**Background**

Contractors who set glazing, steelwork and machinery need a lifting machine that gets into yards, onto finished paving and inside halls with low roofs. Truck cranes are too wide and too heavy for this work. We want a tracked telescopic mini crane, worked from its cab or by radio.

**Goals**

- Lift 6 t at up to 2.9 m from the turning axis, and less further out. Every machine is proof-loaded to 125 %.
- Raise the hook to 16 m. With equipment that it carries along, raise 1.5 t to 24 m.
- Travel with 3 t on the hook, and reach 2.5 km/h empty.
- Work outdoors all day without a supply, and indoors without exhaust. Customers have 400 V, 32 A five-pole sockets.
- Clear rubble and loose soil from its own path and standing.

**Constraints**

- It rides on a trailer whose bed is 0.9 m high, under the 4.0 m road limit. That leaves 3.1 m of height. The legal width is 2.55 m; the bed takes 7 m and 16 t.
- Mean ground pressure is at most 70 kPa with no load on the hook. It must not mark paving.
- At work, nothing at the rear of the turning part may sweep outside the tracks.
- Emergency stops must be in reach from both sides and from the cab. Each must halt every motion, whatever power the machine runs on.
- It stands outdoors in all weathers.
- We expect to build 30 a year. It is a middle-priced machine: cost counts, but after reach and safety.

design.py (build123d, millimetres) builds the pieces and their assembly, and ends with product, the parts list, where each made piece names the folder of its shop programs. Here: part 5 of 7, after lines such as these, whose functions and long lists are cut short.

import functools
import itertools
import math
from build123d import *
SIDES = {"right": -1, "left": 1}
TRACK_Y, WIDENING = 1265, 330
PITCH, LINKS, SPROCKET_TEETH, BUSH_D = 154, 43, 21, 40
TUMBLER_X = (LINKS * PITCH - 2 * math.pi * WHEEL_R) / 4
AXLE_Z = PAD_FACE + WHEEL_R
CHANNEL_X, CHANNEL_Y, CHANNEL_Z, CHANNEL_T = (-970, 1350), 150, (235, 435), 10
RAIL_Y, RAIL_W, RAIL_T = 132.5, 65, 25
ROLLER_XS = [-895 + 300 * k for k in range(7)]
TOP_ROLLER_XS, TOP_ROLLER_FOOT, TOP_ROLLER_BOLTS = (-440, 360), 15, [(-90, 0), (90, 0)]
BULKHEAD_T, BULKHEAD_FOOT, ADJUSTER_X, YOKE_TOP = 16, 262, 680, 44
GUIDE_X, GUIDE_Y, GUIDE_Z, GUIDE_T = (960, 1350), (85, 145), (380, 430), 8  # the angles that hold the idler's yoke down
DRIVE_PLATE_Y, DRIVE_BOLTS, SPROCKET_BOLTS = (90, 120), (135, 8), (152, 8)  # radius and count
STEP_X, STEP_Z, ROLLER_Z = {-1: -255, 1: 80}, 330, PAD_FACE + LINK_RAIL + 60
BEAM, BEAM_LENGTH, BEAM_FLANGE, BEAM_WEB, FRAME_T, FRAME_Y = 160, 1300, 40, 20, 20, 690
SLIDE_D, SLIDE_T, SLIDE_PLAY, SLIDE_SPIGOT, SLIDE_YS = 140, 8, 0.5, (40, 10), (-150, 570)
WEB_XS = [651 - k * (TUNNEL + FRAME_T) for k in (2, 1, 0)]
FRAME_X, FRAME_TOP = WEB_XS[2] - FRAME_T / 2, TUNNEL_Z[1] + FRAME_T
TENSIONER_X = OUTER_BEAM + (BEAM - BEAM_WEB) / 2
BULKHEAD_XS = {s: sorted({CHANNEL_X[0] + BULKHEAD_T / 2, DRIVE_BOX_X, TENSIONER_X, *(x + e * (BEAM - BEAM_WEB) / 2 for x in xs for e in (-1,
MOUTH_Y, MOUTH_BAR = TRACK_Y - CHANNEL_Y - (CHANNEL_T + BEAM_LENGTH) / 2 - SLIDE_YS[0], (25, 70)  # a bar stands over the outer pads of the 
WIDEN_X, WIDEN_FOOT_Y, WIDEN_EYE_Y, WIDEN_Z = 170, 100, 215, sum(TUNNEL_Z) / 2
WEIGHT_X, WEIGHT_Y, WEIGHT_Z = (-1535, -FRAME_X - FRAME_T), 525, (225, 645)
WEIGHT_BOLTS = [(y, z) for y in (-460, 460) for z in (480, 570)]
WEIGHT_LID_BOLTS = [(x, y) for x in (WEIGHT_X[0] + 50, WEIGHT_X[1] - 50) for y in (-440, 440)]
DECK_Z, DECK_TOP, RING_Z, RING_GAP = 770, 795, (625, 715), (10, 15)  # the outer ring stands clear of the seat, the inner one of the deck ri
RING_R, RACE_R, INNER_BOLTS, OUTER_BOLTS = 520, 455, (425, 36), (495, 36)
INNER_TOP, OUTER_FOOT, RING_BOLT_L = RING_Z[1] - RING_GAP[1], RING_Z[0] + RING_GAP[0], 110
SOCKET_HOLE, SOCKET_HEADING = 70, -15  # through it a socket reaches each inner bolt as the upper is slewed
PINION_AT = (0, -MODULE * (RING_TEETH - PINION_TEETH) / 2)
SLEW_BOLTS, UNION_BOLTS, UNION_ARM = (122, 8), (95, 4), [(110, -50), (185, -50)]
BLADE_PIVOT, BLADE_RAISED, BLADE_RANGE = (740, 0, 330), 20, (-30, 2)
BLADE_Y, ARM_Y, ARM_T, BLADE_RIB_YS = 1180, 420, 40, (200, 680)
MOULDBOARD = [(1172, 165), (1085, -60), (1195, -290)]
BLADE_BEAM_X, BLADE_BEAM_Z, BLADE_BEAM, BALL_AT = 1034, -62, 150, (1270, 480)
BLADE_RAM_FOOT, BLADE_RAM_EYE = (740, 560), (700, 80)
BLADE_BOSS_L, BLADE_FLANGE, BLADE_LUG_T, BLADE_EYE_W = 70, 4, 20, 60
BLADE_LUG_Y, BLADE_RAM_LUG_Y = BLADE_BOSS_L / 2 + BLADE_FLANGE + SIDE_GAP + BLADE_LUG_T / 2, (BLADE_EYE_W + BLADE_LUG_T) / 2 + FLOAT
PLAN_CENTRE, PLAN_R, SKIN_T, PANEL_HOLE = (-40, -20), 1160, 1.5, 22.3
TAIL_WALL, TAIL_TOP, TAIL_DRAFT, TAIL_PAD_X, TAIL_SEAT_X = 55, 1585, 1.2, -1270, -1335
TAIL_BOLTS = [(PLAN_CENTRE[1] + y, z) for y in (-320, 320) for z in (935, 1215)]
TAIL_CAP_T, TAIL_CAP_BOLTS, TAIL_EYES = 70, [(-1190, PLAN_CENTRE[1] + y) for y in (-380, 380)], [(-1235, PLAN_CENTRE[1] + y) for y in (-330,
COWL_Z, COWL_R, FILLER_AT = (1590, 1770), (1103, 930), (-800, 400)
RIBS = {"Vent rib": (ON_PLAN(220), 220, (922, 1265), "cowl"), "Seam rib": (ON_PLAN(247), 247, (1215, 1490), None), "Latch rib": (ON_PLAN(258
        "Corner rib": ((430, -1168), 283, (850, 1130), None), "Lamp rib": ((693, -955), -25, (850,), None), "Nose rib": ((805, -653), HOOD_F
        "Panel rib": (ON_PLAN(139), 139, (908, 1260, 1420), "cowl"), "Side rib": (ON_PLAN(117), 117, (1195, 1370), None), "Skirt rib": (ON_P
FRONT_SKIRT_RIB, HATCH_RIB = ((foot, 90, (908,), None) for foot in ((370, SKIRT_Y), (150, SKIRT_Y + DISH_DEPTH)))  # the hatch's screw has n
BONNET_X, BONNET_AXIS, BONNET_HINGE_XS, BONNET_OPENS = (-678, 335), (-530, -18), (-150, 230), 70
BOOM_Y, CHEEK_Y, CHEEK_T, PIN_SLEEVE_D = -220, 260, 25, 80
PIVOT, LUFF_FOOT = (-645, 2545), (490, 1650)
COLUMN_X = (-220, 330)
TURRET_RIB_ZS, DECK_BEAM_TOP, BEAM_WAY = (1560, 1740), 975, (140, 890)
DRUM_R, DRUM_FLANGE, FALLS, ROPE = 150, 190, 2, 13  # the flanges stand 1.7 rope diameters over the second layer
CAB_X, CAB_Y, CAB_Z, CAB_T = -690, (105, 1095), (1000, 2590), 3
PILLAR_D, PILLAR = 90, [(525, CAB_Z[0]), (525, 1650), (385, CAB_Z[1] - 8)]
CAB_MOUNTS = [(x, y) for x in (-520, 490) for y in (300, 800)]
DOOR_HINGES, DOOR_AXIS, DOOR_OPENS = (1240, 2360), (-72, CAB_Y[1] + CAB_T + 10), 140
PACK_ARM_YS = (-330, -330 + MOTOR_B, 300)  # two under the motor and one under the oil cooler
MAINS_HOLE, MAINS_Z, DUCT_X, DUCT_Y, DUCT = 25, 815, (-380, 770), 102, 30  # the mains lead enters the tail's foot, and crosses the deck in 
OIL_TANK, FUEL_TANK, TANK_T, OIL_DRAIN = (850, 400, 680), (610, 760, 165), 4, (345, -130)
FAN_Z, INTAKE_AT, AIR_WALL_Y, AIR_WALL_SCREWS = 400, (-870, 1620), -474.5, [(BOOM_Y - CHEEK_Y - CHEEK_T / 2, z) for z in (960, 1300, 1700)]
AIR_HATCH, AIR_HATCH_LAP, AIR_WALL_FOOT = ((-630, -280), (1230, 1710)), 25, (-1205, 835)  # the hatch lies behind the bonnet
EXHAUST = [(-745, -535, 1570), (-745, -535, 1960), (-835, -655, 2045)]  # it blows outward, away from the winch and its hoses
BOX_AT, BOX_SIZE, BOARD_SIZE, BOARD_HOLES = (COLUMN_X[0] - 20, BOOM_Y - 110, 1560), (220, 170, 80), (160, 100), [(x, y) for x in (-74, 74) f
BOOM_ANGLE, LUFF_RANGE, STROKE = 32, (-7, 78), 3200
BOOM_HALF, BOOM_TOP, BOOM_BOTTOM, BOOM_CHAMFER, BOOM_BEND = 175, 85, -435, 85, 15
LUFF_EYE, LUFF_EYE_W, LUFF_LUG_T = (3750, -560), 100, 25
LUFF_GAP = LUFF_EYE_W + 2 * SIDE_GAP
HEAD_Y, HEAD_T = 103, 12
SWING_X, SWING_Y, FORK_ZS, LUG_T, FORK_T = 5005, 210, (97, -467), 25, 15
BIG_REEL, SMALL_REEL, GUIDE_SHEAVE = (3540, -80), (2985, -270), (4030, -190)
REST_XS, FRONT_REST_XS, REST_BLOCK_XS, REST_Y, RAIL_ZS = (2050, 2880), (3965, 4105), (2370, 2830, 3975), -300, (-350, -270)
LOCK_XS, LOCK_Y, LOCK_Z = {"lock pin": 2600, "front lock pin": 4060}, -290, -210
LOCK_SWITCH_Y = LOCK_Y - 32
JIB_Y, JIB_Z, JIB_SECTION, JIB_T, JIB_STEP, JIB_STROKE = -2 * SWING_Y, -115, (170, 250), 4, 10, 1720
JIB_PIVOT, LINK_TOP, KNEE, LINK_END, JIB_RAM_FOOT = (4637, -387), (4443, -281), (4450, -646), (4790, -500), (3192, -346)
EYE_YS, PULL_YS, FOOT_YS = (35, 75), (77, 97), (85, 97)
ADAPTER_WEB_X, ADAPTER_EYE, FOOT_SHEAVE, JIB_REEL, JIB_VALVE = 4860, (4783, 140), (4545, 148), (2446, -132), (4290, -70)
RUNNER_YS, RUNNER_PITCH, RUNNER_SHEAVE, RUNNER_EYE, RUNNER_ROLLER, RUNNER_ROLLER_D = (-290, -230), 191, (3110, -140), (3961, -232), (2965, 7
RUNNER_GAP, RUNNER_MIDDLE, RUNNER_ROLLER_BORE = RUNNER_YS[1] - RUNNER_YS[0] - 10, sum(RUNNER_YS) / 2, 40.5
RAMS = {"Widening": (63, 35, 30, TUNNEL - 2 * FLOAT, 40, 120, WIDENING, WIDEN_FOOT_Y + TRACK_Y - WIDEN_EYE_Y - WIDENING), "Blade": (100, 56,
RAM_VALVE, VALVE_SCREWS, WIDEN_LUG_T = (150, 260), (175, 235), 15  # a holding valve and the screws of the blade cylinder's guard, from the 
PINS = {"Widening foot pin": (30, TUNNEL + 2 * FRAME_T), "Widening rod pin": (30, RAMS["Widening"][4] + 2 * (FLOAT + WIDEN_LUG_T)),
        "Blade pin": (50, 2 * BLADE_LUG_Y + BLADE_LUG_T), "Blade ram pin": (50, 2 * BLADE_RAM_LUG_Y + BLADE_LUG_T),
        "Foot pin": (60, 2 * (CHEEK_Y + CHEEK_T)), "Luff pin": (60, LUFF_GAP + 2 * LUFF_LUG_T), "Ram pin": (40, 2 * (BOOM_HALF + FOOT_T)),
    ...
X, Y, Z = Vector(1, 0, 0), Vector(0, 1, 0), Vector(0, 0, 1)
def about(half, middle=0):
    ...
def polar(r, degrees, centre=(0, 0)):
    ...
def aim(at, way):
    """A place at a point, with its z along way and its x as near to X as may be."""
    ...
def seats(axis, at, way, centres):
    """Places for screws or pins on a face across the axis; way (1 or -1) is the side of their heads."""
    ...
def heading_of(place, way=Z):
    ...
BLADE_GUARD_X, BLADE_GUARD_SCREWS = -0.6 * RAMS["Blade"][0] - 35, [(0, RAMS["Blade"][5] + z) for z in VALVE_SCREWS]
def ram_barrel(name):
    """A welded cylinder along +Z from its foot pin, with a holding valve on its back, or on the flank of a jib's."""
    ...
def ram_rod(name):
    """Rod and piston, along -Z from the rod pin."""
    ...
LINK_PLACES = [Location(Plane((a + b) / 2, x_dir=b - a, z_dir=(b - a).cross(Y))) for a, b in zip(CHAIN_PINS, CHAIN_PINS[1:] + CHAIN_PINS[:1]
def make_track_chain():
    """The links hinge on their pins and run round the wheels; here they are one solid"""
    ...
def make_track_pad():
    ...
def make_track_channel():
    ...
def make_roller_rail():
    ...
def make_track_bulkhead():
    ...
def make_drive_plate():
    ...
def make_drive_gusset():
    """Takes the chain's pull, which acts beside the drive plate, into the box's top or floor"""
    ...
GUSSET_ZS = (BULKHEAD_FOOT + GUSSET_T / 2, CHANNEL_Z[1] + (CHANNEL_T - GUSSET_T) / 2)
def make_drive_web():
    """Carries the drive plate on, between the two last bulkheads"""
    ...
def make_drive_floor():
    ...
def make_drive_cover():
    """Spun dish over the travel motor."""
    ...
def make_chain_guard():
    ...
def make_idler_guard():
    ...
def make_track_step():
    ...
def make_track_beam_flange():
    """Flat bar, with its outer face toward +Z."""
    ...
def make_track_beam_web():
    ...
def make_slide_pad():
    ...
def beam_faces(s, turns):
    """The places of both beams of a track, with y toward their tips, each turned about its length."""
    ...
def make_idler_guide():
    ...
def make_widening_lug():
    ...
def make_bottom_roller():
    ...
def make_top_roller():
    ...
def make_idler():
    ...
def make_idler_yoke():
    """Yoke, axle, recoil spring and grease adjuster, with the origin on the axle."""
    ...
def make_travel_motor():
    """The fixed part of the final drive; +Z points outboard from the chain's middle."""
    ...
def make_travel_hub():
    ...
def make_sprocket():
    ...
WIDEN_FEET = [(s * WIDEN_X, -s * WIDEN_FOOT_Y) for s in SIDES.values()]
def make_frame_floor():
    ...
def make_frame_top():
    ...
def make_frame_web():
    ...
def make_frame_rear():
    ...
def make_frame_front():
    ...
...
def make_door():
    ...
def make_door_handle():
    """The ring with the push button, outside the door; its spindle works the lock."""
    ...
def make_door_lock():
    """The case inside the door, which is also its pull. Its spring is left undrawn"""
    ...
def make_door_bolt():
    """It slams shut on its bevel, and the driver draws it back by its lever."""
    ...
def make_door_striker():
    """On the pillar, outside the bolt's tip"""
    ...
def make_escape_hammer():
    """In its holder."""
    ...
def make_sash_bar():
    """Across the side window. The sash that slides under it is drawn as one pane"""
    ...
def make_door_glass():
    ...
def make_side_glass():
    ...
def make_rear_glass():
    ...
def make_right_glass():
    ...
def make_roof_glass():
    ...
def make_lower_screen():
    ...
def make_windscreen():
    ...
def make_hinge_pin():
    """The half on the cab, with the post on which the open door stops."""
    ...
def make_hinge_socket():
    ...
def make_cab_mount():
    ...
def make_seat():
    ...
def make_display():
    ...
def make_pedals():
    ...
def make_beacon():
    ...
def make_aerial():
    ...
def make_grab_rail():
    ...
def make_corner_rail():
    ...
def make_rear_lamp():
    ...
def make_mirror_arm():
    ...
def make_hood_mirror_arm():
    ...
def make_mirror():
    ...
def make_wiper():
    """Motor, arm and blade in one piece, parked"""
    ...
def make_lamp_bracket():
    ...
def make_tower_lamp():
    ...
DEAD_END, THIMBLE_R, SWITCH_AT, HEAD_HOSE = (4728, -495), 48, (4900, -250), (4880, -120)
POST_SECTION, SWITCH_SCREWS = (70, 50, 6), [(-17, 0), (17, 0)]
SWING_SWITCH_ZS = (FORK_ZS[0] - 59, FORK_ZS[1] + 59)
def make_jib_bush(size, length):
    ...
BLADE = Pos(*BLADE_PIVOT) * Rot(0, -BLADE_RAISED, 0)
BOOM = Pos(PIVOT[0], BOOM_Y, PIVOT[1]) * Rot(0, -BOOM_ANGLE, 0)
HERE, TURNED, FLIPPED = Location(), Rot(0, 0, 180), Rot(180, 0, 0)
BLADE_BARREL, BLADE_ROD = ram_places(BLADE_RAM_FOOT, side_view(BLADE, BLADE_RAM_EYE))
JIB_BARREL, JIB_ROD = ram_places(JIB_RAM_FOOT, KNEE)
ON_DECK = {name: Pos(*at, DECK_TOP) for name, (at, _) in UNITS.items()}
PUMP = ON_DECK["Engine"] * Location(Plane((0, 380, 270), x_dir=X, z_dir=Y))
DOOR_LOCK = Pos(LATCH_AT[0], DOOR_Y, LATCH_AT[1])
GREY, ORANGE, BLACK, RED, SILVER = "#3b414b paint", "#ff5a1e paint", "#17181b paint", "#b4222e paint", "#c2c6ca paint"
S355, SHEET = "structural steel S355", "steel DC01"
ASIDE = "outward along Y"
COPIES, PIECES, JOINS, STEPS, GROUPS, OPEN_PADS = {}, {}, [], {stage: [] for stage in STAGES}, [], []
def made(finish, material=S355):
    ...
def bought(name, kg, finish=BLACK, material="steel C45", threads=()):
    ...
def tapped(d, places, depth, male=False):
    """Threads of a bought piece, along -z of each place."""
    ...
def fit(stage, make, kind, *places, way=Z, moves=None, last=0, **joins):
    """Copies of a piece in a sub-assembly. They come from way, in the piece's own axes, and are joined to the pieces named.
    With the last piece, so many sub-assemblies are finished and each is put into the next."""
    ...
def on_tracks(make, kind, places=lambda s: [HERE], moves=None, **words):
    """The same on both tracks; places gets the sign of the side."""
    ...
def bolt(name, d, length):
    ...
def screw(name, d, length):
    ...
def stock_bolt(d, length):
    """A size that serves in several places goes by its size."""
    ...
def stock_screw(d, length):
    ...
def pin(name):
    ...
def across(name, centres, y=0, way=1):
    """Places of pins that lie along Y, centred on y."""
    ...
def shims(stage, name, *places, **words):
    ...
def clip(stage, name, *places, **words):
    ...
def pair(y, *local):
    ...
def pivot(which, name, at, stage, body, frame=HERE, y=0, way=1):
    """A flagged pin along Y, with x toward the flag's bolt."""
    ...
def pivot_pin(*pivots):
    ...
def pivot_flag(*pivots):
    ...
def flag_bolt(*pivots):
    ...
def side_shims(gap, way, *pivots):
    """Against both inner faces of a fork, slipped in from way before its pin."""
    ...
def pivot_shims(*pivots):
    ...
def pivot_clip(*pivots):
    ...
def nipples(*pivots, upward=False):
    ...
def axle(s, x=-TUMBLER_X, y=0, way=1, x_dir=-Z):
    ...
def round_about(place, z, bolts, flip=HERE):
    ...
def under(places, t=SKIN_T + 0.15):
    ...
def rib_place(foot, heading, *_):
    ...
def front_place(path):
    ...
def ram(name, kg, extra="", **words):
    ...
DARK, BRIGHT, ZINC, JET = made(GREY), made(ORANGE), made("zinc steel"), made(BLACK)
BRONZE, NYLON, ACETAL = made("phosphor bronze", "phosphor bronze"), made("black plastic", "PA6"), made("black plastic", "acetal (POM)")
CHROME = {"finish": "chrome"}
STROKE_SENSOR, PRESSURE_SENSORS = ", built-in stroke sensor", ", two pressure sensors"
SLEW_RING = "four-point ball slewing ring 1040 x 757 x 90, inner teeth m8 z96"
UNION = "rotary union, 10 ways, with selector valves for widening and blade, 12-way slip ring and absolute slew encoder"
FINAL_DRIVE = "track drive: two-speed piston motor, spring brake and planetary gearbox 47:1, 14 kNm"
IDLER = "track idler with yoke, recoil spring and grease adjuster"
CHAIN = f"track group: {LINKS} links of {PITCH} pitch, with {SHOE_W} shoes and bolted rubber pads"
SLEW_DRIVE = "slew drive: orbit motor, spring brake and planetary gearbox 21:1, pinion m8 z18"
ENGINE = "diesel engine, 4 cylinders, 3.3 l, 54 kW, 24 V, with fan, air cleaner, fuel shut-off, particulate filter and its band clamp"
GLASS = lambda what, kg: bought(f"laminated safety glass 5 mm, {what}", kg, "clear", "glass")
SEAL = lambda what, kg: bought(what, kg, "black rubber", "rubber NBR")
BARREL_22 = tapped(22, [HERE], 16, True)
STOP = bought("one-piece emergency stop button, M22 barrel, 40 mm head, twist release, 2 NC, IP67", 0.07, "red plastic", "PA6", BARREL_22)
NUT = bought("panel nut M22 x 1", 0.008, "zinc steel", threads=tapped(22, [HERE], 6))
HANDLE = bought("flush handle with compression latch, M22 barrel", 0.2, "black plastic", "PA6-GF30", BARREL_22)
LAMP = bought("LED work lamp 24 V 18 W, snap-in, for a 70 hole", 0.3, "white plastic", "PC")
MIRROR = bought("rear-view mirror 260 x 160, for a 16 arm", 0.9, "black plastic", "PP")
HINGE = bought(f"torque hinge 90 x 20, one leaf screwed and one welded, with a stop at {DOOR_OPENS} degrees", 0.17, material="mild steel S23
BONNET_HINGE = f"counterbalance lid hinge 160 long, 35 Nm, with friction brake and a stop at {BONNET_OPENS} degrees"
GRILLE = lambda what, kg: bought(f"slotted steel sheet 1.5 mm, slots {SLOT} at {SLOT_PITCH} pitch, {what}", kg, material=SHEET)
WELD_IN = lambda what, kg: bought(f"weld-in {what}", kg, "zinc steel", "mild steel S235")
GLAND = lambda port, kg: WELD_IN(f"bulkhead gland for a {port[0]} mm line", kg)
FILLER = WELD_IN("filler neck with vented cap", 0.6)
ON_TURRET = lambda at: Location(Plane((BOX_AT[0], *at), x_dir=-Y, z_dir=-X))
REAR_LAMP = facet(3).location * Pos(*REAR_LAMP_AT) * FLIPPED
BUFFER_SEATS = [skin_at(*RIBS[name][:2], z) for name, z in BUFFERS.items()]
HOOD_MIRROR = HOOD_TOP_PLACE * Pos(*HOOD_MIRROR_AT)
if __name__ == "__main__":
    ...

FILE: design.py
    LOW_SCREW = bought("ultra-low-head socket screw M10x20, head 16 x 1.5", 0.013, "zinc steel", "alloy steel 42CrMo4", tapped(10, [HERE], 20, True))
    WRAPPED = lambda size, length: ((f"Jib bush {size[0]}", make_jib_bush(size, length)), bought(f"dry-running wrapped bush {size[0]} x {size[1]} x {length}, steel-backed PTFE, ISO 3547", 4e-5 * size[1] * length, "steel"))
    CAB_LOCK = "cab door slam lock with inside lever and pull"
    WELD_NUT = bought("flanged weld nut M6, DIN 977", 0.006, "zinc steel", "mild steel S235", tapped(6, [Pos(0, 0, 7)], 7))
    PLUG = SEAL(f"rubber blanking plug for a {SOCKET_HOLE} hole", 0.08)
    BUFFER = bought("rubber buffer 25 x 20 with M8 insert", 0.02, "black rubber", "rubber NR", tapped(8, [HERE], 16))
    BLADE_GUARD_SEATS = seats("X", BLADE_GUARD_X, -1, BLADE_GUARD_SCREWS)
    HAMMER, DOOR_BUFFER = facet(2).location * Pos(*HAMMER_AT, CAB_T), facet(1).location * Pos(*DOOR_BUFFER_AT)
    ROPE_END, DOWN = polar(THIMBLE_R - ROPE + 0.8, -BOOM_ANGLE, DEAD_END), heading_of(BOOM.inverse(), -Z)
    LIMIT_HANGS, LIMIT_DROP = BOOM * Pos(ROPE_END[0], 41, ROPE_END[1]) * Pos(DOWN * 90), 410
    TUBE_ENDS = lambda at, half: [seat for s in (-1, 1) for seat in seats("Y", s * half, -s, [at])]
    SWING_SWITCHES = [aim((SWING_X, -HEAD_Y - HEAD_T - POST_SECTION[1], z), -Y) for z in SWING_SWITCH_ZS]
    LOCK_SWITCHES = [aim((x, LOCK_SWITCH_Y, RAIL_ZS[0]), -Z) for x in LOCK_XS.values()]
    WIDEN_PLACES = {side: Location(Plane((x, y, WIDEN_Z), x_dir=s * X, z_dir=s * Y)) for (side, s), (x, y) in zip(SIDES.items(), WIDEN_FEET)}
    WIDEN_FOOT_PINS = seats("Z", FRAME_TOP, -1, WIDEN_FEET)
    WIDEN_ROD_PINS = {side: aim((s * WIDEN_X, s * (TRACK_Y - WIDEN_EYE_Y), WIDEN_Z + PINS["Widening rod pin"][1] / 2), -Z) for side, s in SIDES.items()}
    BLADE_PINS = [pivot("blade", "Blade pin", BLADE_PIVOT[::2], "crane", "chassis", y=s * ARM_Y, way=-s) for s in (-1, 1)]
    BLADE_FOOT_PIN, BLADE_EYE_PIN = pivot("blade ram foot", "Blade ram pin", BLADE_RAM_FOOT, "crane", "chassis"), pivot("blade ram eye", "Blade ram pin", BLADE_RAM_EYE, "crane", "blade", BLADE)
    LUFF_FOOT_PIN, LUFF_EYE_PIN = pivot("luff foot", "Luff pin", LUFF_FOOT, "crane", "upper", y=BOOM_Y), pivot("luff eye", "Luff pin", LUFF_EYE, "crane", "boom 1", BOOM)
    FOOT_PIN, JIB_PIN = pivot("foot", "Foot pin", PIVOT, "crane", "upper", y=BOOM_Y), pivot("jib pivot", "Jib pivot pin", JIB_PIVOT, "jib", "adapter")
    PULL_PIN, LINK_PIN = pivot("pull link", "Jib pivot pin", LINK_END, "jib", "adapter"), pivot("link", "Link pin", LINK_TOP, "jib", "jib link")
    SWING_PINS = [BOOM * aim((SWING_X, -SWING_Y, z + s * PINS["Swing pin"][1] / 2), -s * Z) for z, s in zip(FORK_ZS, (1, -1))]
    REELS = seats("Y", BOOM_HALF, 1, [BIG_REEL, SMALL_REEL, GUIDE_SHEAVE]) + seats("Y", -JIB_SECTION[0] / 2, -1, [JIB_REEL])
    RUNNER_AXES = [RUNNER_SHEAVE, RUNNER_EYE, RUNNER_ROLLER]
    RUNNER_PINS = across("Runner pin", RUNNER_AXES, RUNNER_MIDDLE)
    JIB_RAMS = [Pos(0, s * sum(EYE_YS) / 2, 0) * place * Rot(0, 0, 90 - 90 * s) for s in (-1, 1) for place in (JIB_BARREL, JIB_ROD)]
    WIPER = front_plane(1).location * Pos(*WIPER_AT)
    CAB_TOP = CAB_Z[1] + 20
    OUTER_RING_BOLTS = round_about(HERE, OUTER_FOOT, OUTER_BOLTS, FLIPPED)

    assembly = Compound(children=[
        *fit("crane", make_frame_floor, DARK),  # Frame floor
        *fit("crane", make_frame_web, DARK, *(Pos(s * x, 0, 0) for x in WEB_XS[:2] for s in (-1, 1)), weld="Frame floor"),  # Frame web
        *fit("crane", make_frame_top, DARK, weld="Frame web"),  # Frame top
        *fit("crane", make_frame_rear, DARK, Pos(-WEB_XS[2], 0, 0), way=-X, weld="Frame floor, Frame top"),  # Frame rear
        *fit("crane", make_frame_front, DARK, Pos(WEB_XS[2], 0, 0), way=X, weld="Frame floor, Frame top"),  # Frame front
        *fit("crane", make_frame_rib, DARK, *pair(BLADE_RAM_LUG_Y), weld="Frame top, Frame front"),  # Frame rib
        *fit("crane", make_mouth_bar, DARK, *(turn * side for turn in (HERE, TURNED) for side in pair(MOUTH_Y)), weld="Frame top"),  # Mouth bar
        *fit("crane", make_ring_drum, DARK, weld="Frame top"),  # Ring drum
        *fit("crane", make_ring_seat, DARK, weld="Ring drum"),  # Ring seat
        *fit("crane", make_blade_lug, DARK, *(Pos(*BLADE_PIVOT) * a * b for a in pair(ARM_Y) for b in pair(BLADE_LUG_Y)), way=X, weld="Frame front"),  # Blade lug
        *fit("crane", make_blade_foot_lug, DARK, *pair(BLADE_RAM_LUG_Y, BLADE_RAM_FOOT[0], 0, BLADE_RAM_FOOT[1]), way=X, weld="Frame front"),  # Blade foot lug
        *fit("crane", ("Widening barrel", ram_barrel("Widening")), ram("Widening", 14, STROKE_SENSOR), WIDEN_PLACES["right"], way=Z * 1000),  # Widening barrel
        *fit("crane", ("Widening rod", ram_rod("Widening")), ram("Widening", 7, STROKE_SENSOR) | CHROME, WIDEN_PLACES["right"] * Pos(0, 0, RAMS["Widening"][7] + WIDENING), moves="right track"),  # Widening rod
        *fit("crane", ("Widening barrel", ram_barrel("Widening")), ram("Widening", 14, STROKE_SENSOR), WIDEN_PLACES["left"], way=Z * 1000),  # Widening barrel
        *fit("crane", ("Widening rod", ram_rod("Widening")), ram("Widening", 7, STROKE_SENSOR) | CHROME, WIDEN_PLACES["left"] * Pos(0, 0, RAMS["Widening"][7] + WIDENING), moves="left track"),  # Widening rod
        *fit("crane", *pin("Widening foot pin"), *WIDEN_FOOT_PINS, way=-Z),  # Widening foot pin
        *shims("crane", "Widening foot pin", *WIDEN_FOOT_PINS),  # Shim pack 30
        *clip("crane", "Widening foot pin", *WIDEN_FOOT_PINS),  # Circlip 30

        *on_tracks(make_track_channel, DARK),  # Track channel
        *on_tracks(make_track_bulkhead, DARK, lambda s: [Pos(x, 0, 0) for x in BULKHEAD_XS[s]], way=-Z, weld="Track channel"),  # Track bulkhead
        *on_tracks(make_drive_web, DARK, lambda s: [Pos(0, -s * sum(DRIVE_PLATE_Y) / 2, 0)], way=-Z * 220, weld="Track bulkhead"),  # Drive web
        *on_tracks(make_drive_floor, DARK, way=-Z * 60, weld="Track channel, Track bulkhead, Drive web"),  # Drive floor
        *on_tracks(make_roller_rail, DARK, lambda s: pair(RAIL_Y), way=-Z, weld="Track channel"),  # Roller rail
        *on_tracks(make_drive_plate, DARK, lambda s: [Pos(0, -s * sum(DRIVE_PLATE_Y) / 2, 0)], way=-X, weld="Track bulkhead, Track channel, Roller rail"),  # Drive plate
        *on_tracks(make_drive_gusset, DARK, lambda s: [Pos(CHANNEL_X[0], -s * DRIVE_PLATE_Y[0], z) * Rot(90 - 90 * s, 0, 0) for z in GUSSET_ZS], way=-X, weld="Drive plate, Track bulkhead"),  # Drive gusset
        *on_tracks(make_chain_guard, DARK, lambda s: pair(RAIL_Y + RAIL_W / 2 + 6, ROLLER_XS[3], 0, 0), way=ASIDE, weld="Roller rail"),  # Chain guard
        *on_tracks(make_idler_guard, DARK, lambda s: pair(RAIL_Y + RAIL_W / 2 + 6), way=ASIDE, weld="Roller rail"),  # Idler guard
        *on_tracks(make_track_step, DARK, lambda s: [Pos(STEP_X[s], s * (CHANNEL_Y + CHANNEL_T / 2 + 25), STEP_Z)], way=ASIDE, weld="Track channel"),  # Track step
        *on_tracks(make_idler_guide, DARK, lambda s: [Pos(sum(GUIDE_X) / 2, 0, GUIDE_Z[0]) * turn * Pos(0, GUIDE_Y[0], 0) for turn in (HERE, TURNED)], way=[-Y * 55, -Z * 260], weld="Track channel"),  # Idler guide
        *on_tracks(make_track_beam_web, DARK, lambda s: beam_faces(s, (0, 180)), way=Y, weld="Track channel"),  # Track beam web
        *on_tracks(make_track_beam_flange, DARK, lambda s: beam_faces(s, (0, 180)), way=Y, weld="Track channel, Track beam web"),  # Track beam flange
        *on_tracks(make_slide_pad, NYLON, lambda s: [face * Pos(0, y, BEAM / 2) for face in beam_faces(s, (0, 180)) for y in SLIDE_YS], press="Track beam flange"),  # Slide pad
        *on_tracks(make_slide_pad, NYLON, lambda s: [face * Pos(0, y, BEAM / 2) for face in beam_faces(s, (90, 270)) for y in SLIDE_YS], press="Track beam web"),  # Slide pad
        *on_tracks(make_widening_lug, DARK, lambda s: [Pos(s * WIDEN_X, -s * WIDEN_EYE_Y, WIDEN_Z + z) * Rot(0, 0, 90 + 90 * s) for z in about((PINS["Widening rod pin"][1] - WIDEN_LUG_T) / 2)], way=Y, weld="Track channel"),  # Widening lug
        *on_tracks(make_idler_yoke, bought(IDLER, 62, GREY, threads=tapped(20, [aim((TENSIONER_X + BULKHEAD_T / 2 - TUMBLER_X, 0, 0), -X)], 40)), lambda s: [Pos(TUMBLER_X, 0, AXLE_Z)], way=X),  # Idler yoke
        *on_tracks(make_idler, bought(IDLER, 58, GREY), lambda s: [axle(s, TUMBLER_X)], moves="idler"),  # Idler
        *on_tracks(*stock_bolt(20, 45), lambda s: [aim((TENSIONER_X - BULKHEAD_T / 2, 0, AXLE_Z), -X)]),  # Bolt M20x45
        *on_tracks(make_bottom_roller, bought("sealed track roller 120, double flange, with end brackets", 19, GREY), lambda s: [Pos(x, 0, ROLLER_Z) for x in ROLLER_XS], way=-Z),  # Bottom roller
        *on_tracks(*stock_bolt(16, 70), lambda s: seats("Z", ROLLER_Z - 23, -1, [(x, y) for x in ROLLER_XS for y in (-RAIL_Y, RAIL_Y)])),  # Bolt M16x70
        *on_tracks(make_top_roller, bought("sealed carrier roller 90 with bracket", 11, GREY), lambda s: [Pos(x, 0, CHANNEL_Z[1] + CHANNEL_T / 2) for x in TOP_ROLLER_XS]),  # Top roller
        *on_tracks(*stock_bolt(10, 35), lambda s: seats("Z", CHANNEL_Z[1] + CHANNEL_T / 2 + TOP_ROLLER_FOOT, 1, [(x + u, v) for x in TOP_ROLLER_XS for u, v in TOP_ROLLER_BOLTS])),  # Bolt M10x35
        *on_tracks(make_travel_motor, bought(FINAL_DRIVE, 62, GREY, threads=tapped(16, round_about(HERE, -DRIVE_PLATE_Y[0], DRIVE_BOLTS, FLIPPED), 32) + tapped(10, [aim((0, 0, -DRIVE_PLATE_Y[1] - 113), -Z)], 25)), lambda s: [axle(s)]),  # Travel motor
        *on_tracks(make_travel_hub, bought(FINAL_DRIVE, 48, GREY, threads=tapped(16, round_about(HERE, -20, SPROCKET_BOLTS), 37)), lambda s: [axle(s)], moves="sprocket"),  # Travel hub
        *on_tracks(*bolt("Motor bolt", 16, 55), lambda s: round_about(axle(s), -DRIVE_PLATE_Y[1], DRIVE_BOLTS, FLIPPED)),  # Motor bolt
        *on_tracks(make_sprocket, bought(f"track sprocket, {SPROCKET_TEETH} teeth for {PITCH} pitch, hardened", 42, GREY), lambda s: [axle(s)], moves="sprocket"),  # Sprocket
        *on_tracks(*stock_bolt(16, 70), lambda s: round_about(axle(s), 20, SPROCKET_BOLTS), moves="sprocket"),  # Bolt M16x70
        *on_tracks(make_drive_cover, made(GREY, SHEET), lambda s: [axle(s, y=-DRIVE_PLATE_Y[1], way=-1, x_dir=X)]),  # Drive cover
        *on_tracks(*stock_screw(10, 16), lambda s: [axle(s, y=-DRIVE_PLATE_Y[1] - 116, way=-1)]),  # Screw M10x16
        *on_tracks(make_track_chain, bought(CHAIN, 320, "blackened steel"), way="wound"),  # Track chain
        *on_tracks(make_track_pad, bought(CHAIN, 4.5, "#2b2c2e rubber", "rubber NR"), lambda s: LINK_PLACES, last=1),  # Track pad
        *fit("crane", *pin("Widening rod pin"), WIDEN_ROD_PINS["right"], way=[-Z * 140, -Y * 170], moves="right track"),  # Widening rod pin
        *shims("crane", "Widening rod pin", WIDEN_ROD_PINS["right"], way=[Z * 20, -Y * 170, X * 150, -Z * 250], moves="right track"),  # Shim pack 30
        *clip("crane", "Widening rod pin", WIDEN_ROD_PINS["right"], moves="right track"),  # Circlip 30
        *fit("crane", *pin("Widening rod pin"), WIDEN_ROD_PINS["left"], way=[-Z * 140, Y * 170], moves="left track"),  # Widening rod pin
        *shims("crane", "Widening rod pin", WIDEN_ROD_PINS["left"], way=[Z * 20, Y * 170, -X * 150, -Z * 250], moves="left track"),  # Shim pack 30
        *clip("crane", "Widening rod pin", WIDEN_ROD_PINS["left"], moves="left track"),  # Circlip 30

        *fit("crane", make_union_stator, bought(UNION, 26, GREY)),  # Union stator
        *fit("crane", make_union_rotor, bought(UNION, 14, GREY), moves="upper"),  # Union rotor
        *fit("crane", *stock_bolt(12, 40), *round_about(HERE, FRAME_TOP + 20, UNION_BOLTS)),  # Bolt M12x40
        *fit("crane", make_slew_inner, bought(SLEW_RING, 105, "blackened steel", "alloy steel 42CrMo4")),  # Slew inner
        *fit("crane", make_slew_outer, bought(SLEW_RING, 115, GREY, "alloy steel 42CrMo4"), moves="upper"),  # Slew outer
        *fit("crane", *bolt("Ring bolt", 16, RING_BOLT_L), *round_about(HERE, INNER_TOP, INNER_BOLTS)),  # Ring bolt

        *fit("upper", make_deck, DARK),  # Deck
        *fit("upper", make_deck_ring, DARK, way=-Z, weld="Deck"),  # Deck ring
        *fit("upper", make_turret_back, DARK, weld="Deck"),  # Turret back
        *fit("upper", make_turret_front, DARK, weld="Deck"),  # Turret front
        *fit("upper", make_turret_cheek, DARK, *(Pos(0, y, 0) for y in CHEEK_YS), weld="Deck, Turret back, Turret front"),  # Turret cheek
        *fit("upper", make_turret_rib, DARK, *(Pos(0, 0, z) for z in TURRET_RIB_ZS), way=[-X * 200, Z * 900], weld="Turret front, Turret cheek"),  # Turret rib
        *fit("upper", make_deck_beam, DARK, way=Y, weld="Deck, Turret cheek"),  # Deck beam
        *fit("upper", make_mains_duct, DARK, way=X, weld="Deck"),  # Mains duct
        *fit("upper", make_air_wall_lug, DARK, weld="Deck"),  # Air wall lug
        *fit("upper", make_turret_heel, DARK, Pos(0, CHEEK_YS[1], 0), way=-X, weld="Deck, Turret cheek"),  # Turret heel
        *fit("upper", make_turret_belly, DARK, way=-X, weld="Turret cheek"),  # Turret belly
        *fit("upper", make_turret_lug, DARK, *pair((LUFF_GAP + LUFF_LUG_T) / 2, 0, BOOM_Y, 0), way=X, weld="Turret front"),  # Turret lug
        *fit("upper", make_pin_sleeve, DARK, *(seat for y in CHEEK_YS for seat in seats("Y", y - CHEEK_T / 2, 1, [PIVOT])), weld="Turret cheek"),  # Pin sleeve
        *fit("upper", make_pin_sleeve, DARK, *(seat for s in (-1, 1) for seat in seats("Y", BOOM_Y + s * LUFF_GAP / 2, s, [LUFF_FOOT])), weld="Turret lug"),  # Pin sleeve
        *fit("upper", make_lamp_bracket, DARK, way=X, weld="Turret cheek"),  # Lamp bracket
        *fit("upper", make_tail_post, DARK, *(Pos(0, y, 0) for y, _ in TAIL_BOLTS[::2]), weld="Deck"),  # Tail post
        *fit("upper", make_pack_arm, DARK, *(Pos(0, y, 0) for y in PACK_ARM_YS), weld="Deck"),  # Pack arm
        *fit("upper", make_slew_gearbox, bought(SLEW_DRIVE, 68, GREY), Pos(*PINION_AT), way=Z * 1400),  # Slew gearbox
        *fit("upper", make_slew_pinion, bought(SLEW_DRIVE, 14, "blackened steel", "case-hardening steel 16MnCr5"), Pos(*PINION_AT), moves="pinion"),  # Slew pinion
        *fit("upper", *stock_bolt(12, 40), *round_about(Pos(*PINION_AT), DECK_TOP + 22, SLEW_BOLTS)),  # Bolt M12x40
        *fit("relay box", make_relay_box, bought("die-cast enclosure 220 x 170 x 80, IP65, with glands", 1.3, SILVER, "aluminium A380", tapped(3, seats("Z", 14, 1, BOARD_HOLES), 9) + tapped(6, seats("Z", BOX_SIZE[2], 1, BOX_LID_SCREWS), 20))),  # Relay box
        *fit("relay box", make_relay_board, made("green plastic", "FR4"), Pos(0, 0, 14), way=Z * 90),  # Relay board
        *fit("relay box", *screw("Board screw", 3, 8), *seats("Z", 15.6, 1, BOARD_HOLES)),  # Board screw
        *fit("relay box", make_relay_box_lid, bought("enclosure lid 220 x 170 with gasket", 0.3, SILVER, "aluminium A380")),  # Relay box lid
        *fit("relay box", *stock_screw(6, 16), *seats("Z", BOX_SIZE[2] + 3, 1, BOX_LID_SCREWS), last=1),  # Screw M6x16
        *fit("upper", make_controller, bought("safety controller with load limiter, tilt sensor and radio receiver, 24 V, CAN, IP67", 2.4, SILVER, "aluminium A380"), ON_TURRET(CONTROLLER_AT)),  # Controller
        *fit("upper", make_safety_relay, bought("two-channel safety relay 24 V, force-guided contacts 4 x 10 A, cross-fault check and monitored reset, in an IP67 case", 0.9, SILVER, "aluminium A380"), ON_TURRET(SAFETY_AT)),  # Safety relay
        *fit("upper", *stock_screw(6, 16), *seats("X", BOX_AT[0] - 4, -1, BOX_SCREWS + SAFETY_SCREWS), *seats("X", BOX_AT[0] - 6, -1, CONTROLLER_SCREWS)),  # Screw M6x16
        *fit("upper", make_valve_bank, bought("load-sensing proportional valve bank, 9 sections, 24 V, with dump valve and suppressed coils", 42), ON_DECK["Valve bank"], way=[Z * 500, -X * 900]),  # Valve bank
        *fit("upper", *bolt("Unit bolt", 12, 30), *seats("Z", DECK_TOP + 12, 1, UNIT_BOLTS["Valve bank"])),  # Unit bolt
        *fit("upper", make_engine, bought(ENGINE, 270, "#5a6068 paint", "cast iron", tapped(12, seats("Y", 380, 1, [(-90, 270), (90, 270)]), 30)), ON_DECK["Engine"], way=[Z * 470, -X * 800]),  # Engine
        *fit("upper", make_silencer, bought(ENGINE, 24, "stainless steel 304", "stainless steel 304"), ON_DECK["Engine"]),  # Silencer
        *fit("upper", make_air_cleaner, bought(ENGINE, 3, "black plastic", "PP"), ON_DECK["Engine"]),  # Air cleaner
        *fit("upper", make_exhaust_clamp, bought(ENGINE, 0.15, "stainless steel 304", "stainless steel 304"), Pos(*EXHAUST[0])),  # Exhaust clamp
        *fit("upper", *bolt("Engine bolt", 12, 70), *seats("Z", DECK_TOP + 52, 1, UNIT_BOLTS["Engine"])),  # Engine bolt
        *fit("upper", make_cooler, bought("combined water and oil cooler 460 x 640 with fan shroud", 31, material="aluminium 6061-T6"), ON_DECK["Cooler"], way=[-Y * 110, -X * 700]),  # Cooler
        *fit("upper", *bolt("Unit bolt", 12, 30), *seats("Z", DECK_TOP + 8, 1, UNIT_BOLTS["Cooler"])),  # Unit bolt
        *fit("air wall", make_air_wall, made(BLACK, SHEET)),  # Air wall
        *fit("air wall", make_weld_nut, WELD_NUT, *seats("Y", AIR_WALL_Y + 1.5, 1, AIR_HATCH_SCREWS), weld="Air wall"),  # Weld nut
        *fit("air wall", make_air_seal, SEAL("self-adhesive lip seal 30 x 3, 1.2 m, for 120 C", 0.13) | {"material": "rubber EPDM"}, way=-Y, glue="Air wall", last=1),  # Air seal
        *fit("upper", *stock_screw(6, 16), *seats("X", COLUMN_X[0] - 23, -1, AIR_WALL_SCREWS), *seats("Y", AIR_WALL_Y - 1.5, -1, [AIR_WALL_FOOT])),  # Screw M6x16
        *fit("upper", make_air_hatch, made(BLACK, SHEET), way=-Y),  # Air hatch
        *fit("upper", *stock_screw(6, 16), *seats("Y", AIR_WALL_Y - 3.5, -1, AIR_HATCH_SCREWS)),  # Screw M6x16
        *fit("upper", make_battery, bought("starter battery 24 V 70 Ah with hold-down, isolator and 30 A fuse", 36, "black plastic", "PP"), ON_DECK["Battery"], way=[Z * 20, -Y * 700]),  # Battery
        *fit("upper", *bolt("Unit bolt", 12, 30), *seats("Z", DECK_TOP + 12, 1, UNIT_BOLTS["Battery"])),  # Unit bolt
        *fit("upper", make_pump, bought("variable piston pump 60 cm3, load-sensing, 280 bar, SAE C flange", 32), PUMP),  # Pump
        *fit("upper", *stock_bolt(12, 40), *(PUMP * Pos(x, 0, 20) for x in (-90, 90))),  # Bolt M12x40
        *fit("oil tank", make_oil_tank_floor, JET),  # Oil tank floor
        *fit("oil tank", make_drain_plug, WELD_IN("drain socket with magnetic plug, G 1/2", 0.2), Pos(*OIL_DRAIN) * FLIPPED, weld="Oil tank floor"),  # Drain plug
        *fit("oil tank", make_oil_baffle, JET, weld="Oil tank floor"),  # Oil baffle
        *fit("oil tank", make_oil_tank_wall, JET, weld="Oil tank floor"),  # Oil tank wall
        *fit("oil tank", make_oil_port_wall, JET, weld="Oil tank floor, Oil tank wall"),  # Oil port wall
        *fit("oil tank", make_oil_tank_lid, JET, weld="Oil tank wall, Oil port wall"),  # Oil tank lid
        *fit("oil tank", make_suction_gland, GLAND(SUCTION, 0.3), SUCTION[1], weld="Oil port wall"),  # Suction gland
        *fit("oil tank", make_pack_gland, GLAND(PACK_SUCTION, 0.18), PACK_SUCTION[1], weld="Oil port wall"),  # Pack gland
        *fit("oil tank", make_sight_glass, WELD_IN("socket with oil sight glass, G 3/4", 0.2), SIGHT_GLASS[1], weld="Oil tank wall"),  # Sight glass
        *fit("oil tank", make_filler_neck, FILLER, Pos(*OIL_FILLER, OIL_TANK[2] + 5), weld="Oil tank lid"),  # Filler neck
        *fit("oil tank", make_return_filter, bought("tank-top return filter, 160 l/min, with down pipe, on its weld ring", 4.5, material="mild steel S235"), Pos(*OIL_FILTER, OIL_TANK[2] + 5), weld="Oil tank lid", last=1),  # Return filter
        *fit("fuel tank", make_fuel_tank_floor, JET),  # Fuel tank floor
        *fit("fuel tank", make_fuel_tank_wall, JET, weld="Fuel tank floor"),  # Fuel tank wall
        *fit("fuel tank", make_fuel_port_wall, JET, weld="Fuel tank floor, Fuel tank wall"),  # Fuel port wall

        *fit("fuel tank", make_fuel_gland, GLAND(FUEL_LINE, 0.07), FUEL_LINE[1], FUEL_BREATHER[1], weld="Fuel port wall"),  # Fuel gland
        *fit("fuel tank", make_filler_gland, GLAND(FUEL_FILL, 0.25), FUEL_FILL[1], weld="Fuel port wall"),  # Filler gland
        *fit("fuel tank", make_fuel_tank_lid, JET, weld="Fuel tank wall, Fuel port wall", last=1),  # Fuel tank lid
        *fit("upper", *bolt("Unit bolt", 12, 30), *seats("Z", DECK_TOP + 8, 1, UNIT_BOLTS["Oil tank"] + UNIT_BOLTS["Fuel tank"])),  # Unit bolt
        *fit("upper", make_vent_rib, DARK, rib_place(*RIBS["Vent rib"]), way=X),  # Vent rib
        *fit("upper", make_seam_rib, DARK, rib_place(*RIBS["Seam rib"]), way=X),  # Seam rib
        *fit("upper", make_latch_rib, DARK, rib_place(*RIBS["Latch rib"]), way=X),  # Latch rib
        *fit("upper", make_corner_rib, DARK, rib_place(*RIBS["Corner rib"]), way=X),  # Corner rib
        *fit("upper", make_lamp_rib, DARK, rib_place(*RIBS["Lamp rib"]), way=X),  # Lamp rib
        *fit("upper", make_nose_rib, DARK, rib_place(*RIBS["Nose rib"]), way=X),  # Nose rib
        *fit("upper", make_panel_rib, DARK, rib_place(*RIBS["Panel rib"]), way=X),  # Panel rib
        *fit("upper", make_skirt_rib, DARK, *(rib_place(*spot) for spot in (RIBS["Skirt rib"], FRONT_SKIRT_RIB, HATCH_RIB)), way=X),  # Skirt rib
        *fit("upper", *stock_screw(8, 45), *seats("Z", DECK_Z, -1, [p for p in RIB_FEET if p not in SIDE_RIB_FEET])),  # Screw M8x45
        *fit("upper", make_cab_mount, bought("viscous cab mount on its pedestal, M16", 4, "black rubber", threads=tapped(16, [aim((0, 0, DECK_TOP), -Z), Pos(0, 0, CAB_Z[0] - 8)], 45)), *(Pos(x, y, 0) for x, y in CAB_MOUNTS)),  # Cab mount
        *fit("upper", *stock_bolt(16, 50), *seats("Z", DECK_Z, -1, CAB_MOUNTS)),  # Bolt M16x50
        *fit("upper", make_tower_lamp, bought("three-colour load warning lamp with horn, 24 V", 0.6, "#d9a21b plastic", "PC", tapped(12, [HERE], 20, True)), Pos(*LAMP_AT), way=Z * 40, last=1),  # Tower lamp
        *fit("crane", *bolt("Ring bolt", 16, RING_BOLT_L), *OUTER_RING_BOLTS[:OUTER_BOLTS[1] // 2], way=[Z * 120, -Y * 445, X * 2000], moves="upper"),  # Ring bolt
        *fit("crane", *bolt("Ring bolt", 16, RING_BOLT_L), *OUTER_RING_BOLTS[OUTER_BOLTS[1] // 2:], way=[Z * 120, Y * 445, X * 2000], moves="upper"),  # Ring bolt
        *fit("crane", make_union_arm, ZINC, way=[Z * 200, -X * 100, Z * 1700], moves="upper"),  # Union arm
        *fit("crane", make_blanking_plug, PLUG, Pos(*SOCKET_AT, DECK_TOP), moves="upper", press="Deck"),  # Blanking plug
        *fit("crane", *bolt("Unit bolt", 12, 30), *seats("Z", DECK_TOP + 10, 1, UNION_ARM), way=[Z * 200, -X * 100, Z * 1700], moves="upper"),  # Unit bolt

        *fit("counterweight", make_weight_floor, DARK),  # Weight floor
        *fit("counterweight", make_weight_side, DARK, *pair(WEIGHT_Y - 30), way=ASIDE, weld="Weight floor"),  # Weight side
        *fit("counterweight", make_weight_end, DARK, Pos(WEIGHT_X[0] + 50, 0, 0), way=-X, weld="Weight floor, Weight side"),  # Weight end
        *fit("counterweight", make_weight_front, DARK, Pos(WEIGHT_X[1] - 50, 0, 0), way=X, weld="Weight floor, Weight side"),  # Weight front
        *fit("counterweight", make_weight_lid, DARK),  # Weight lid
        *fit("counterweight", *stock_bolt(16, 50), *seats("Z", WEIGHT_Z[1], 1, WEIGHT_LID_BOLTS), last=1),  # Bolt M16x50
        *fit("crane", *bolt("Weight bolt", 20, 60), *seats("X", -FRAME_X, 1, WEIGHT_BOLTS)),  # Weight bolt

        *fit("crane", ("Blade barrel", ram_barrel("Blade")), ram("Blade", 24, threads=tapped(8, BLADE_GUARD_SEATS, 20)), BLADE_BARREL, moves="blade barrel"),  # Blade barrel
        *fit("crane", ("Blade rod", ram_rod("Blade")), ram("Blade", 11) | CHROME, BLADE_ROD, moves="blade rod"),  # Blade rod
        *pivot_pin(BLADE_FOOT_PIN),  # Blade ram pin
        *pivot_flag(BLADE_FOOT_PIN),  # Flag 50
        *flag_bolt(BLADE_FOOT_PIN),  # Flag bolt 12
        *pivot_shims(BLADE_FOOT_PIN),  # Shim pack 50
        *pivot_clip(BLADE_FOOT_PIN),  # Circlip 50
        *nipples(BLADE_FOOT_PIN),  # Grease nipple
        *fit("blade", make_mouldboard, DARK),  # Mouldboard
        *fit("blade", make_cutting_edge, made(GREY, "wear steel 450 HB"), way=X, weld="Mouldboard"),  # Cutting edge
        *fit("blade", make_blade_beam, DARK, way=-X, weld="Mouldboard"),  # Blade beam
        *fit("blade", make_blade_rib, DARK, *(place for y in BLADE_RIB_YS for place in pair(y)), way=-X, weld="Blade beam, Mouldboard"),  # Blade rib
        *fit("blade", make_blade_top, DARK, weld="Blade rib, Mouldboard"),  # Blade top
        *fit("blade", make_blade_end, DARK, *pair(BLADE_Y - 6), way=ASIDE, weld="Mouldboard, Blade beam, Blade top"),  # Blade end
        *fit("blade", make_blade_arm, DARK, *pair(ARM_Y), way=-X, weld="Blade beam"),  # Blade arm
        *fit("blade", make_blade_ram_lug, DARK, *pair(BLADE_RAM_LUG_Y), way=-X, weld="Blade beam"),  # Blade ram lug
        *fit("blade", make_blade_boss, DARK, *(aim((0, s * (ARM_Y - BLADE_BOSS_L / 2), 0), s * Y) for s in (-1, 1)), weld="Blade arm"),  # Blade boss
        *fit("blade", make_ball_bracket, DARK, weld="Blade top"),  # Ball bracket
        *fit("blade", make_spare_ball, bought("overhaul ball with swivel hook, 3 t", 32, "#9a9a92 paint", threads=tapped(20, [HERE], 40)), Pos(*BALL_AT, MOULDBOARD[0][1] + 12), way=X),  # Spare ball
        *fit("blade", *stock_bolt(20, 45), Pos(*BALL_AT, MOULDBOARD[0][1] + 27)),  # Bolt M20x45
        *fit("blade", make_blade_bush, BRONZE, *(aim((0, y + s * BLADE_BOSS_L / 2, 0), -s * Y) for y in (-ARM_Y, ARM_Y) for s in (-1, 1)), way=-Z, press="Blade boss", last=1),  # Blade bush
        *side_shims(2 * BLADE_LUG_Y - BLADE_LUG_T, Z, *BLADE_PINS),  # Shim pack 50
        *pivot_pin(*BLADE_PINS),  # Blade pin
        *pivot_flag(*BLADE_PINS),  # Flag 50
        *flag_bolt(*BLADE_PINS),  # Flag bolt 12
        *pivot_shims(*BLADE_PINS),  # Shim pack 50
        *pivot_clip(*BLADE_PINS),  # Circlip 50
        *nipples(*BLADE_PINS),  # Grease nipple
        *pivot_pin(BLADE_EYE_PIN),  # Blade ram pin
        *pivot_flag(BLADE_EYE_PIN),  # Flag 50
        *flag_bolt(BLADE_EYE_PIN),  # Flag bolt 12
        *pivot_shims(BLADE_EYE_PIN),  # Shim pack 50
        *pivot_clip(BLADE_EYE_PIN),  # Circlip 50
        *nipples(BLADE_EYE_PIN),  # Grease nipple
        *fit("crane", make_blade_guard, DARK, BLADE_BARREL, way=[-X * 60, Z * 100, -X * 500], moves="blade barrel"),  # Blade guard
        *fit("crane", *stock_bolt(8, 16), *(BLADE_BARREL * seat for seat in under(BLADE_GUARD_SEATS, -4)), moves="blade barrel"),  # Bolt M8x16

        *fit("crane", make_tail, made(GREY, "cast iron"), way=-X, moves="upper"),  # Tail
        *fit("crane", *stock_bolt(20, 130), *seats("X", TAIL_SEAT_X, -1, TAIL_BOLTS), moves="upper"),  # Bolt M20x130
        *fit("crane", make_mains_grommet, SEAL(f"rubber cable sleeve for a {MAINS_HOLE} hole, 60 long", 0.02), MAINS_ENTRY, moves="upper", press="Tail"),  # Mains grommet
        *fit("crane", make_tail_cap, DARK, TAIL_CAP_PLACE, moves="upper"),  # Tail cap
        *fit("crane", *bolt("Cap bolt", 20, 100), *TAIL_CAP_SEATS, moves="upper"),  # Cap bolt
        *fit("crane", make_eye_bolt, bought("lifting eye M20, 1200 kg", 0.42, threads=tapped(20, [HERE], 30, True)), *(TAIL_CAP_PLACE * Pos(x, y, TAIL_CAP_T) for x, y in TAIL_EYES), moves="upper"),  # Eye bolt

        *fit("crane", make_cab_floor, DARK, way=Y, moves="upper"),  # Cab floor
        *fit("crane", *stock_bolt(16, 50), *seats("Z", CAB_Z[0], 1, CAB_MOUNTS), moves="upper"),  # Bolt M16x50
        *fit("crane", make_seat, bought("air-sprung seat with joystick consoles and enable switches", 55, "black plastic", "PP"), Pos(*SEAT_AT, CAB_Z[0]), moves="upper"),  # Seat
        *fit("crane", make_pedals, bought("twin travel pedal unit with levers, CAN", 8), Pos(*PEDAL_AT, CAB_Z[0]), moves="upper"),  # Pedals
        *fit("crane", make_display, bought("crane display, 10 inch, with emergency stop, on its column", 6, "black plastic", "ABS"), Pos(*DISPLAY_AT, CAB_Z[0]), moves="upper"),  # Display
        *fit("crane", *stock_bolt(8, 16), *seats("Z", CAB_Z[0] + 8, 1, FLOOR_BOLTS), moves="upper"),  # Bolt M8x16
        *fit("cab", make_cab_wall, DARK),  # Cab wall
        *fit("cab", make_weld_nut, WELD_NUT, *seats("Y", CAB_Y[1], -1, DOOR_HINGE_SCREWS), weld="Cab wall"),  # Weld nut
        *fit("cab", make_cab_right_wall, DARK, way=-Y, weld="Cab wall"),  # Cab right wall
        *fit("cab", make_window_guard, DARK, weld="Cab right wall"),  # Window guard
        *fit("cab", make_cab_pillar, DARK, Pos(0, CAB_Y[0] + PILLAR_D / 2, 0), way=X, weld="Cab right wall"),  # Cab pillar
        *fit("cab", make_cab_pillar, DARK, Pos(0, CAB_Y[1] - PILLAR_D / 2, 0), way=X, weld="Cab wall"),  # Cab pillar
        *fit("cab", make_cab_front, DARK, way=X, weld="Cab pillar"),  # Cab front
        *fit("cab", make_door_striker, DARK, way=-X, weld="Cab pillar"),  # Door striker
        *fit("cab", make_cab_sill, DARK, Pos(SILL_XS[0], SILL_Y, 0), way=-Z, weld="Cab wall"),  # Cab sill
        *fit("cab", make_cab_sill, DARK, Pos(SILL_XS[1], SILL_Y, 0), way=-Z, weld="Cab front"),  # Cab sill
        *fit("cab", make_cab_roof, DARK, weld="Cab wall, Cab right wall, Cab front"),  # Cab roof
        *fit("cab", make_grab_rail, JET, front_plane(1).location, weld="Cab front"),  # Grab rail
        *fit("cab", make_corner_rail, JET, facet(2).location, way=-Z, weld="Cab wall"),  # Corner rail
        *fit("cab", make_mirror_arm, JET, front_plane(1).location, weld="Cab front"),  # Mirror arm
        *fit("cab", make_right_glass, GLASS("right window", 13), Pos(0, CAB_Y[0] - CAB_T, 0) * Plane.XZ.location, glue="Cab right wall"),  # Right glass
        *fit("cab", make_side_glass, GLASS("side window", 3.6), facet(1).location * Pos(0, 0, -5), way=-Z, glue="Cab wall"),  # Side glass
        *fit("cab", make_sash_bar, made("aluminium", "aluminium 6061-T6"), facet(1).location * Pos(0, 0, -5), way=-Z, glue="Side glass"),  # Sash bar
        *fit("cab", make_rear_glass, bought("toughened safety glass 5 mm, rear window, marked as the emergency exit", 5.6, "clear", "glass"), facet(3).location * Pos(0, 0, -5), way=-Z, glue="Cab wall"),  # Rear glass
        *fit("cab", make_roof_glass, GLASS("roof window", 3.7), Pos(0, 0, CAB_TOP), glue="Cab roof"),  # Roof glass
        *fit("cab", make_lower_screen, GLASS("lower screen", 5), front_plane(0).location, glue="Cab front"),  # Lower screen
        *fit("cab", make_windscreen, GLASS("windscreen", 8.4), front_plane(1).location, glue="Cab front"),  # Windscreen
        *fit("cab", make_wiper, bought("screen wiper with hub motor, 24 V, M22 barrel", 1.2, threads=BARREL_22), WIPER),  # Wiper
        *fit("cab", make_rear_lamp, bought("LED rear lamp 24 V 6 W, M22 barrel", 0.1, "white plastic", "PC", BARREL_22), REAR_LAMP),  # Rear lamp
        *fit("cab", make_panel_nut, NUT, *under([WIPER, REAR_LAMP], CAB_T), way=-Z),  # Panel nut
        *fit("cab", make_mirror, MIRROR, front_place(MIRROR_PATH), way=-Z * 70, press="Mirror arm"),  # Mirror
        *fit("cab", make_beacon, bought("amber LED beacon 24 V on its bracket", 0.7, "#ff8a00 plastic", "PC", tapped(12, [HERE], 20, True)), Pos(*BEACON_AT, CAB_TOP)),  # Beacon
        *fit("cab", make_aerial, bought("radio control aerial, M8 stud", 0.15, "black plastic", "ABS", tapped(8, [HERE], 18, True)), Pos(*AERIAL_AT, CAB_TOP)),  # Aerial
        *fit("cab", make_escape_hammer, bought("emergency hammer in its holder", 0.17, "red plastic", "ABS", tapped(4, seats("Z", 0, -1, HAMMER_SCREWS), 9)), HAMMER),  # Escape hammer
        *fit("cab", *stock_screw(4, 8), *(HAMMER * seat for seat in seats("Z", -CAB_T, -1, HAMMER_SCREWS))),  # Screw M4x8
        *fit("cab", make_buffer, BUFFER, DOOR_BUFFER, way=-Z),  # Buffer
        *fit("cab", *screw("Cover screw", 8, 16), *under([DOOR_BUFFER], -CAB_T)),  # Cover screw
        *fit("door", make_door, DARK),  # Door
        *fit("door", make_hinge_socket, HINGE, Pos(*DOOR_AXIS, DOOR_HINGES[0]), way=Y, weld="Door"),  # Hinge socket
        *fit("door", make_hinge_pin, HINGE, Pos(*DOOR_AXIS, DOOR_HINGES[0]), moves="upper"),  # Hinge pin
        *fit("door", make_hinge_socket, HINGE, Pos(*DOOR_AXIS, DOOR_HINGES[1]), way=Y, weld="Door"),  # Hinge socket
        *fit("door", make_hinge_pin, HINGE, Pos(*DOOR_AXIS, DOOR_HINGES[1]), moves="upper"),  # Hinge pin
        *fit("door", make_door_glass, GLASS("door window", 8.5), Pos(0, DOOR_Y, 0) * Plane.XZ.location, glue="Door", last=1),  # Door glass
        *fit("cab", *stock_screw(6, 16), *seats("Y", CAB_Y[1] + CAB_T + 5, 1, DOOR_HINGE_SCREWS)),  # Screw M6x16
        *fit("cab", make_door_handle, bought("ring handle with push button, key and two M8 inserts, for a cab door lock", 0.25, "black plastic", "PA6-GF30", tapped(8, seats("Y", 4, -1, LOCK_SCREWS), 9)), DOOR_LOCK, way=Y, moves="door"),  # Door handle
        *fit("cab", make_door_lock, bought(CAB_LOCK, 0.6), DOOR_LOCK, way=-Y, moves="door"),  # Door lock
        *fit("cab", make_door_bolt, bought(CAB_LOCK, 0.25, "zinc steel"), DOOR_LOCK, moves="door bolt"),  # Door bolt
        *fit("cab", *stock_bolt(8, 55), *(DOOR_LOCK * seat for seat in seats("Y", LOCK_CASE[1][0], -1, LOCK_SCREWS)), moves="door", last=1),  # Bolt M8x55
        *fit("crane", *bolt("Unit bolt", 12, 30), *seats("Z", CAB_Z[0] - 8, -1, SILL_BOLTS), moves="upper"),  # Unit bolt
        *fit("crane", make_side_rib, DARK, rib_place(*RIBS["Side rib"]), way=X, moves="upper"),  # Side rib
        *fit("crane", *stock_screw(8, 45), *seats("Z", DECK_Z, -1, SIDE_RIB_FEET), moves="upper"),  # Screw M8x45

        *fit("right skirt", make_right_skirt, made(ORANGE, SHEET)),  # Right skirt
        *fit("right skirt", make_work_lamp, LAMP, on_skin("lamp")[0], snap="Right skirt"),  # Work lamp
        *fit("right skirt", make_stop_button, STOP, on_skin("stop")[0]),  # Stop button
        *fit("right skirt", make_panel_nut, NUT, *under(on_skin("stop")[:1]), way=-Z * 50, last=1),  # Panel nut
        *fit("vent panel", make_vent_panel, made(ORANGE, SHEET)),  # Vent panel
        *fit("vent panel", make_vent_grille, GRILLE("vent", 0.4), way=Y, weld="Vent panel", last=1),  # Vent grille
        *fit("hood nose", make_hood_nose, made(ORANGE, SHEET)),  # Hood nose
        *fit("hood nose", make_nose_grille, GRILLE("nose", 0.7), way=-X, weld="Hood nose"),  # Nose grille
        *fit("hood nose", make_nose_top, made(ORANGE, SHEET), HOOD_TOP_PLACE, way=-Z * 60, weld="Hood nose"),  # Nose top
        *fit("hood nose", make_mirror_foot, JET, HOOD_MIRROR, weld="Nose top"),  # Mirror foot
        *fit("hood nose", make_hood_mirror_arm, JET, HOOD_MIRROR, weld="Mirror foot"),  # Hood mirror arm
        *fit("hood nose", make_mirror, MIRROR, HOOD_MIRROR * Pos(*HOOD_MIRROR_PATH[-1]) * Pos(0, 0, -25), way=Z * 70, press="Hood mirror arm", last=1),  # Mirror
        *fit("left skirt", make_left_skirt, made(ORANGE, SHEET)),  # Left skirt
        *fit("left skirt", make_work_lamp, LAMP, on_skin("lamp")[1], snap="Left skirt"),  # Work lamp
        *fit("left skirt", make_blanking_plug, PLUG, *on_skin("plug"), press="Left skirt", last=1),  # Blanking plug
        *fit("left panel", make_left_panel, made(ORANGE, SHEET)),  # Left panel
        *fit("left panel", make_handle, HANDLE, on_skin("handle")[1]),  # Handle
        *fit("left panel", make_stop_button, STOP, on_skin("stop")[1]),  # Stop button
        *fit("left panel", make_panel_nut, NUT, *under(on_skin("stop")[1:] + on_skin("handle")[1:]), way=-Z * 50, last=1),  # Panel nut
        *fit("crane", make_skirt_hatch, made(ORANGE, SHEET), way=Y, moves="upper"),  # Skirt hatch
        *fit("cowl", make_cowl, made(GREY, SHEET)),  # Cowl
        *fit("cowl", make_cowl_mesh, made(GREY, SHEET), weld="Cowl"),  # Cowl mesh
        *fit("cowl", make_filler_neck, FILLER, Pos(*FILLER_AT, COWL_Z[1]), weld="Cowl", last=1),  # Filler neck
        *fit("crane", *screw("Cover screw", 8, 16), *(seat for seat in on_skin("screw") if seat not in BUFFER_SEATS), *under(on_skin("hatch"), -SKIN_T - 0.1), *TOP_SEATS.values(), moves="upper"),  # Cover screw
        *fit("crane", make_bonnet_hinge, bought(BONNET_HINGE, 1.5), BONNET_HINGES[0], way=Z * 150, moves="upper"),  # Bonnet hinge
        *fit("crane", make_bonnet_leaf, bought(BONNET_HINGE, 0.7, threads=tapped(6, seats("Z", -BONNET_AXIS[1] - 2, 1, HINGE_SCREWS), 8)), BONNET_HINGES[0], moves="bonnet"),  # Bonnet leaf
        *fit("crane", *stock_bolt(8, 16), *(BONNET_HINGES[0] * seat for seat in seats("Y", HINGE_WALL - 6, -1, HINGE_BOLTS)), moves="upper"),  # Bolt M8x16
        *fit("crane", make_bonnet_hinge, PIECES["Bonnet hinge"], BONNET_HINGES[1], way=Z * 150, moves="upper"),  # Bonnet hinge
        *fit("crane", make_bonnet_leaf, PIECES["Bonnet leaf"], BONNET_HINGES[1], moves="bonnet"),  # Bonnet leaf
        *fit("crane", *stock_bolt(8, 16), *(BONNET_HINGES[1] * seat for seat in seats("Y", HINGE_WALL - 6, -1, HINGE_BOLTS)), moves="upper"),  # Bolt M8x16
